**Background**

Laboratories and coating shops connect vacuum pumps to chambers whose ports never line up exactly. The pump runs day and night, and its vibration must not reach the chamber. They need a flexible vacuum hose with a KF50 flange at each end.

**Goals**

- Link port faces 395 to 440 mm apart and up to 10 mm out of line. The user's centring rings hold each joint 3.9 mm open.
- In other installations, take one fixed right-angle bend at a centreline radius of 160 mm.
- Pass at least 25 l/s of air in molecular flow when straight.
- Serve at 1e-6 mbar, with a helium leak below 1e-8 mbar·l/s.
- Bear full vacuum, and 0.4 bar over atmosphere during venting.
- Withstand baking at 120 °C with the seals fitted.

**Constraints**

- KF50 ends to ISO 2861: 75 mm flange, 3 mm rim, 15 degree clamp back, and a recess 52.2 mm across and 2.5 mm deep. Mating ports have a 50 mm bore. Clamps bore 59 mm or more and reach up to 12 mm behind the seal face.
- In straight installations the port mounts bear at most 800 N along the hose, vacuum pull included.
- The hose is threaded through 85 mm holes in machine frames before clamping.
- Gases are air, nitrogen, argon and helium, all dry. Rings and clamps are supplied by the user.
- The hose is refitted a few times in its life. It is not stroked continuously.
- Volume is 2,000 a year. It is a middle-priced product: cost matters, but not at the expense of tightness.
- The maker is a vacuum fittings shop. It cannot form thin-walled tube to a finished length of more than four times its inside diameter.

The designer's answer:

## From port gap to hose length

Two centring rings take 2 × 3.9 = 7.8 mm of the gap, so the hose must fill 387.2 to 432.2 mm. The middle is about 410 mm, which I take as the free length. The hose is then fitted up to 22.8 mm short or 22.2 mm long.

The 10 mm offset adds to this. With 42 folds of 63 mm mean diameter, the worst fold moves 22.8/42 = 0.54 mm for length and 3 × 63 × 10/(42 × 352) = 0.13 mm for offset. The total of 0.67 mm is equivalent to 28 mm of plain stroke, so I design for 30 mm each way.

Three loads matter:

- vacuum pulling the ports together
- the hose's own spring force
- venting pressure, which tries to buckle the hose sideways when it is fitted short

## What kind of flexible wall

| Choice | Option | Verdict |
| --- | --- | --- |
| Wall | Rubber or PVC hose | Gas passes through the wall and comes out of it, and PVC softens at 120 °C |
| | Bellows welded from single discs | Over 80 ring welds for 42 folds; too much labour and too many leak paths |
| | **Formed metal bellows** | Chosen: three ring welds in the whole hose |
| Support | Outer braid | Would stop the 22 mm stretch |
| | Tie rods | 8 mm rods 1 mm outside 71 mm crests need 89 mm, and the hole is 85; they also carry vibration |
| | **None** | Chosen, if the wall resists buckling by itself |
| Bore | 45 mm liner | About 23 l/s with the inlet loss, below the target |
| | **Open folds** | Chosen: 50 mm in the flanges, 55 mm in the bellows |
| End joint | Tube end lapped over a thick neck | Shut crevice on the vacuum side, and 0.25 mm welded to 3.5 mm |
| | **Thin lip, edge welded** | Chosen: nearly equal edges, and a gap open to the bore |

## Fold depth and wall: between too stiff and too limp

The folds run from 55 mm inside to 71 mm outside. The crests stay within the 75 mm flange, so the flange alone decides what hole the hose passes. The pitch is 8.8 mm.

Each fold is two thin annular walls bending in series with the rest. With a 0.25 mm wall the mid-wall depth is 7.75 mm, and the axial rate is

E·π·D·t³/(2n·w³) = 193,000 × π × 63 × 0.25³/(84 × 7.75³) ≈ 15 N/mm.

**Upper limit, from the mounts.** Vacuum pulls with 0.1013 × π/4 × 63² = 316 N. Stretching by 22.2 mm adds about 340 N, for a total near 660 N. A 0.3 mm wall raises the rate to about 27 N/mm and the total to about 910 N, which is over the 800 N allowed.

**Lower limit, from venting.** A bellows with clamped ends buckles sideways at about 2πk/L = 2π × 15.3/375 = 0.26 MPa, a thrust of about 800 N. Fitting it 22.8 mm short uses up 350 N of that. The remaining 450 N corresponds to 1.4 bar, 3.6 times the venting pressure. A 0.2 mm wall leaves 0.7 bar, 1.8 times. I want at least twice, because forming thins the wall and the offset is not in this sum.

So the wall is 0.25 mm for now, in one ply; the customary rule under the weak spots may ask for more.

The folds also act as hoops against outside pressure. Two walls give I = 2 × 0.25 × 7.75³/12 = 19 mm⁴ per fold. The ring buckling pressure is 3 × 193,000 × 19/(8.8 × 31.5³) = 40 MPa, far above 1 bar.

## Two lengths, because one cannot be formed

The folds need 43 pitches including the half fold at each end: 43 × 8.8 = 378.4 mm. That is 6.9 bores, and the shop stops at four, or 220 mm. I split it into 22 pitches (193.6 mm) and 21 pitches (184.8 mm), both from the same dies.

They meet on a crest, where a laser reaches the seam from outside. A seam in a root would lie 8 mm down between the folds. The splice exists only because of the forming limit. It adds a seam and no stiffness.

Each length is drawn as the ring that its folds fill, 55 to 71 mm. At the flange end it is opened to 66 mm for 1.9 mm, where the lip reaches in; the rim left outside that is stock for trimming. The pitch, the wall and the flare diameter define the folds themselves.

## Joining thin folds to a solid flange

The flange neck is 57 mm outside, 1 mm clear all round in a 59 mm clamp. Behind the clamp it flares at 55 degrees to the axis, out to a 65.5 mm lip with a 0.3 mm edge. The lip's back lies 17.7 mm from the seal face.

The half fold at each end of the hose is trimmed to a 66 mm flare, with 1.9 mm of formed length removed. It stands one wall, 0.25 mm, proud of the lip and melts down as filler. Lip and wall are nearly equal in thickness, so they melt together. The flare touches the lip only at its edge and falls away toward the bore, so no pocket is shut in.

## Pieces, materials and processes

Dry air and inert gases do not call for a richer grade than 304, which forms and welds well. With one grade throughout, every weld joins like to like.

| Piece | Count | Material | Process at this volume | What it asks of the shape |
| --- | --- | --- | --- | --- |
| Flange | 2 | Stainless steel 304 | Turned from hollow bar in two grips; 4,000 a year need no forging die | Seal face, rim and recess cut in one grip; a neck that a grooving tool reaches; 1.2 mm fillets |
| Bellows, 22 pitches | 1 | Stainless steel 304 | Strip rolled and seam welded to tube, hydroformed in split dies, one end trimmed on the lathe | Equal folds, moderate depth (71/55 = 1.29), cut off on a crest |
| Short bellows, 21 pitches | 1 | Stainless steel 304 | As above, same dies | As above |

Hollow bar and strip are bought. The hose contains no bought parts.

## Order of assembly

1. Wash the flanges and the trimmed lengths.
2. Butt the two untrimmed crests in a split copper ring, with the lengthwise seams staggered. Laser weld all round, with argon on both sides.
3. Centre the first flange by its recess, press the flare against the lip and edge weld from outside without wire.
4. Weld the second flange in the same way.
5. Remove the heat tint, passivate, clean, leak test and cap.

The end welds must fuse through to the vacuum side, because their roots cannot be reached through the port.

## Check against the brief

| Target | Verdict |
| --- | --- |
| Gap 395 to 440 mm, 10 mm offset | Reach is met: equivalent to 28 mm of the 30 mm stroke. The set that it leaves is to be tested |
| Right-angle bend at 160 mm | Room is met: the arc takes 251 of 375 mm, and the pitch at the inner crests closes from 8.8 to 6.8 mm. Tightness after bending is to be tested |
| 25 l/s | Met: 12.1 × 5³/41 = 37 l/s, about 32 with the inlet loss |
| 1e-6 mbar and helium leak | To be tested, on every hose |
| Full vacuum | Met: 40 MPa ring buckling against 0.1 MPa; the fold walls bend to 0.1013 × 7.75²/(2 × 0.25²) = 49 MPa, against a yield of about 205 MPa |
| 0.4 bar venting | Not met yet: 1.4 bar calculated at the shortest fit, but the customary rule may allow only 0.3 bar; the wall is to be set from a measured rate, then proof tested, also when bent |
| 120 °C bake | Met by the all-metal hose; the user's rings must suit |
| KF50 ends and clamps | Met: standard sizes, with the neck straight past 12 mm |
| 800 N on the mounts | Met with the 0.25 mm wall: about 660 N |
| 85 mm hole | Met: 75 mm |
| Forming limit | Met: 193.6 mm against 220 mm |
| Pump vibration, a few refits | To be tested; the hose's rate is about 15 N/mm, and its own frequencies must first be worked out and kept clear of the pump's |
| Middle price | Not costed |

**Weak spots that stay open:**

- At the full 30 mm stroke I estimate about 540 MPa in the roots, taken as rounded, and 500 MPa at the edge welds, before counting the notch at the weld root. The hose takes some set. It suits fitting, not cycling, and its life under pump vibration is to be tested, once the stress that the vibration adds at the notched weld has been worked out.
- A right-angle bend moves each bent fold 8.8 × 31.5/160 = 1.7 mm, over twice the 0.7 mm of full stroke. It leaves a set and shortens life; how many refits remain must be worked out before release.
- The rate of 15 N/mm is worked out for flat walls. Rounded roots may lower it by about a third, and the reserve against buckling with it, so it is to be measured.
- The customary rule for expansion joints keeps a much larger reserve against buckling and would allow 0.4 bar at most, which leaves no margin. Both ports must be anchored.
- Nothing stops overtravel, and the hose must not be twisted. The user's instructions must say so, and give the limits of 395 and 440 mm.

**Open points:**

- At a rate a third lower the customary rule would allow only 0.3 bar, and a hose that buckles during venting can burst beside the user. Before release the 0.25 mm wall, which the model that follows still has, must be set anew from a measured rate, so that the rule allows at least 0.4 bar and the mounts bear at most 800 N. Until then the rating of 0.4 bar is provisional. It goes no higher, since 0.5 bar is more than the rule allows even at the full 15 N/mm.
- The model lets the hose bend to a radius of 140 mm, tighter than the 160 mm worked out here. Its limit must be raised to 160 mm.

design.py (build123d, millimetres) builds the pieces and their assembly, and ends with product, the parts list, where each made piece names the folder of its shop programs. Its other words: bodies: what moves as one, the first standing still; joins: how the copies of a body hold; joints: a tree, each at 0 in the pose drawn; flexible: thin and springy; springs: their two ends; order: each copy with the way it comes from, and how far; show: about six seconds of the product at work; stands: false if it is held, hung or bolted down; mounted: what a wall, door or bench holds; part_of: the larger machine; yearly: how many are made in a year; spec: the ratings, loads, sizes and flows of such a product.

FILE: design.py
"""KF50 flexible vacuum hose: a hydroformed bellows whose last half folds are edge welded to the lips of two turned flanges."""
from math import degrees, radians, tan

from build123d import *


LENGTH = 410  # seal face to seal face

# KF50 flange to ISO 2861: the recess takes the centring ring, the taper takes the clamp
FLANGE_D = 75
FLANGE_L = 17.7
RIM = 3
TAPER = 15
RECESS_D = 52.2
RECESS_DEPTH = 2.5
BORE_D = 50
EDGE_BREAK = 0.3

# Neck, and the thin weld lip that it flares into
NECK_D = 57
NECK_FILLET = 1.2
LIP_EDGE = 0.3  # about one wall, so that lip and bellows melt together
LIP_ANGLE = 55

FOLDS = 42
LONG_FOLDS = 22  # no unguided length over 4 bores is formed, so two are butt welded on this crest
PITCH = 8.8
CREST_D = 71
ROOT_BORE = 55
WALL = 0.25  # one ply; to be set from a measured rate, so that it doesn't squirm at 0.4 bar when fitted short

# The half fold at each end of the hose is trimmed to a flare, which meets the lip only at its edge
FLARE_D = 66

STROKE = 30  # each way along the axis
BEND_RADIUS = 140  # to be raised to 160, the tightest fixed bend

LIP_D = FLARE_D - 2 * WALL  # the flare stands one wall proud, as filler
NECK_START = RIM + (FLANGE_D - NECK_D) / 2 * tan(radians(TAPER))
NECK_END = FLANGE_L - LIP_EDGE - (LIP_D - NECK_D) / 2 / tan(radians(LIP_ANGLE))
SHORT_FOLDS = FOLDS + 1 - LONG_FOLDS
FORMED_L = (FOLDS + 1) * PITCH  # with the half fold at each end
TRIM = FLANGE_L - (LENGTH - FORMED_L) / 2  # from the formed end to the flare's edge
LIP_X = LENGTH / 2 - FLANGE_L
SPLICE_X = LONG_FOLDS * PITCH - FORMED_L / 2
AXIS_Z = FLANGE_D / 2
MATERIAL = "stainless steel 304"


def corners(sketch, *places):
    """The vertices of a half section that lie at the given (diameter, height) places."""
    return [sketch.vertices().sort_by_distance((d / 2, z, 0))[0] for d, z in places]


def flange_section():
    """Half section of the flange: radius along x, height over the seal face along y."""
    with BuildSketch() as section:
        Polygon(
            (RECESS_D / 2, 0), (FLANGE_D / 2, 0), (FLANGE_D / 2, RIM),  # seal face and rim
            (NECK_D / 2, NECK_START), (NECK_D / 2, NECK_END),  # taper and neck
            (LIP_D / 2, FLANGE_L - LIP_EDGE), (LIP_D / 2, FLANGE_L),  # weld lip
            (BORE_D / 2, FLANGE_L), (BORE_D / 2, RECESS_DEPTH), (RECESS_D / 2, RECESS_DEPTH),  # bore and recess
            align=None,
        )
        fillet(corners(section, (NECK_D, NECK_START), (NECK_D, NECK_END)), NECK_FILLET)
        fillet(corners(section, (FLANGE_D, RIM)), EDGE_BREAK)
        chamfer(corners(section, (FLANGE_D, 0), (RECESS_D, 0), (BORE_D, RECESS_DEPTH), (BORE_D, FLANGE_L)), EDGE_BREAK)
    return section.sketch


def make_flange():
    """Seal face on z = 0, weld lip up."""
    with BuildPart() as flange:
        with BuildSketch(Plane.XZ):
            add(flange_section())
        revolve(axis=Axis.Z)
    return flange.part


def corrugated(folds):
    """A length of bellows from its flare to the splice; crest k lies at z = k * PITCH."""
    with BuildPart() as bellows:
        with BuildSketch():  # the folds and the trimming stock, as the tube that they fill
            Circle(CREST_D / 2)
            Circle(ROOT_BORE / 2, mode=Mode.SUBTRACT)
        extrude(amount=folds * PITCH)
        with BuildSketch():  # the flange's lip reaches in to the flare
            Circle(FLARE_D / 2)
        extrude(amount=TRIM, mode=Mode.SUBTRACT)
    return bellows.part


def make_bellows():
    return corrugated(LONG_FOLDS)


def make_short_bellows():
    return corrugated(SHORT_FOLDS)


def stroke(folds):
    """One length's share of the hose's stroke."""
    return round(STROKE * folds * PITCH / FORMED_L, 1)


def flex(name, copy, folds, on, moves, x):
    """One length as a joint: it stretches, and bends as an arc in the horizontal plane."""
    bend = round(degrees(folds * PITCH / BEND_RADIUS))
    return {
        "name": name, "type": "turn-slide", "on": on, "moves": moves,
        "at": [x, 0, AXIS_Z], "axis": [1, 0, 0], "about": [0, 0, 1],
        "range": {"slide": [-stroke(folds), stroke(folds)], "turn": [-bend, bend]},
        "flexes": copy, "holds_by": "load",
    }


if __name__ == "__main__":
    flange, bellows, short_bellows = make_flange(), make_bellows(), make_short_bellows()
    assembly = Compound(children=[
        Location((-LENGTH / 2, 0, AXIS_Z), (0, 90, 0)) * flange,  # Flange-1
        Location((-FORMED_L / 2, 0, AXIS_Z), (0, 90, 0)) * bellows,  # Bellows-1
        Location((FORMED_L / 2, 0, AXIS_Z), (0, -90, 0)) * short_bellows,  # Short bellows-1
        Location((LENGTH / 2, 0, AXIS_Z), (0, -90, 0)) * flange,  # Flange-2
    ])

COPIES = ["Flange-1", "Bellows-1", "Short bellows-1", "Flange-2"]

product = {
    "name": "KF50 flexible stainless vacuum hose",
    "yearly": 2000,
    "pieces": {
        "Flange": {"folder": "flange", "material": MATERIAL, "finish": "stainless steel"},
        "Bellows": {"folder": "bellows", "material": MATERIAL, "finish": "stainless steel", "flexible": True},
        "Short bellows": {"folder": "short_bellows", "material": MATERIAL, "finish": "stainless steel", "flexible": True},
    },
    "bodies": {"fixed end": ["Flange-1"], "middle": ["Bellows-1", "Short bellows-1"], "free end": ["Flange-2"]},
    # an edge weld on each lip and a butt weld at the splice, all round: pulsed laser, no wire, argon on both sides
    "joins": [["Bellows-1", "Flange-1", "weld"], ["Bellows-1", "Short bellows-1", "weld"], ["Short bellows-1", "Flange-2", "weld"]],
    # The hose has no guide or stop: the two ports that it links set and hold it. It keeps a set past about 60 degrees in all.
    "joints": [
        flex("flex", "Bellows-1", LONG_FOLDS, "fixed end", "middle", (SPLICE_X - LIP_X) / 2),
        flex("end flex", "Short bellows-1", SHORT_FOLDS, "middle", "free end", (SPLICE_X + LIP_X) / 2),
    ],
    "springs": [
        {"copy": "Bellows-1", "from": ["fixed end", [-LIP_X, 0, AXIS_Z]], "to": ["middle", [SPLICE_X, 0, AXIS_Z]]},
        {"copy": "Short bellows-1", "from": ["middle", [SPLICE_X, 0, AXIS_Z]], "to": ["free end", [LIP_X, 0, AXIS_Z]]},
    ],
    "order": [
        {"put": ["Bellows-1"]},
        {"put": ["Short bellows-1"], "from": [1, 0, 0], "travel": 40},
        {"put": ["Flange-1"], "from": [-1, 0, 0], "travel": 40},
        {"put": ["Flange-2"], "from": [1, 0, 0], "travel": 40},
    ],
    "show": [
        {"move": {"flex.slide": -stroke(LONG_FOLDS), "end flex.slide": -stroke(SHORT_FOLDS)}, "seconds": 0.7},
        {"move": {"flex.slide": stroke(LONG_FOLDS), "end flex.slide": stroke(SHORT_FOLDS)}, "seconds": 1},
        {"move": {"flex.slide": 0, "end flex.slide": 0}, "seconds": 0.5},
        {"move": {"flex.turn": 22, "end flex.turn": 22}, "seconds": 1.2},
        {"move": {"flex.turn": -22, "end flex.turn": -22}, "seconds": 2},
        {"move": {"flex.turn": 0, "end flex.turn": 0}, "seconds": 1},
    ],
    "stands": False,
    "mounted": ["Flange-1"],  # in use Flange-2 is clamped to a port too, and both bear the vacuum's pull of 320 N
    "part_of": "vacuum line",
    "spec": {
        "size": [LENGTH, FLANGE_D, FLANGE_D],
        "grams": 620,
        "mates": [
            ["Flange-1", "KF50 flange", [-LENGTH / 2, 0, AXIS_Z], [-1, 0, 0]],
            ["Flange-2", "KF50 flange", [LENGTH / 2, 0, AXIS_Z], [1, 0, 0]],
        ],
        "vacuum": COPIES,
        "wetted": COPIES,
        "meets": ["air", "N2", "Ar", "He"],
        "mbar": 1e-8,  # the bare hose; 1e-7 with elastomer seals
        "bar": 0.4,  # over atmosphere, with both flanges anchored; provisional until the wall is set
        "bake_c": 150,  # with fluoroelastomer seals fitted
        "range_c": [-196, 300],  # the bare hose
        "flows": [{"of": "air", "bar": 0.4, "in": [RIM - LENGTH / 2, 0, AXIS_Z], "out": [LENGTH / 2 - RIM, 0, AXIS_Z], "bore": BORE_D}],
    },
}
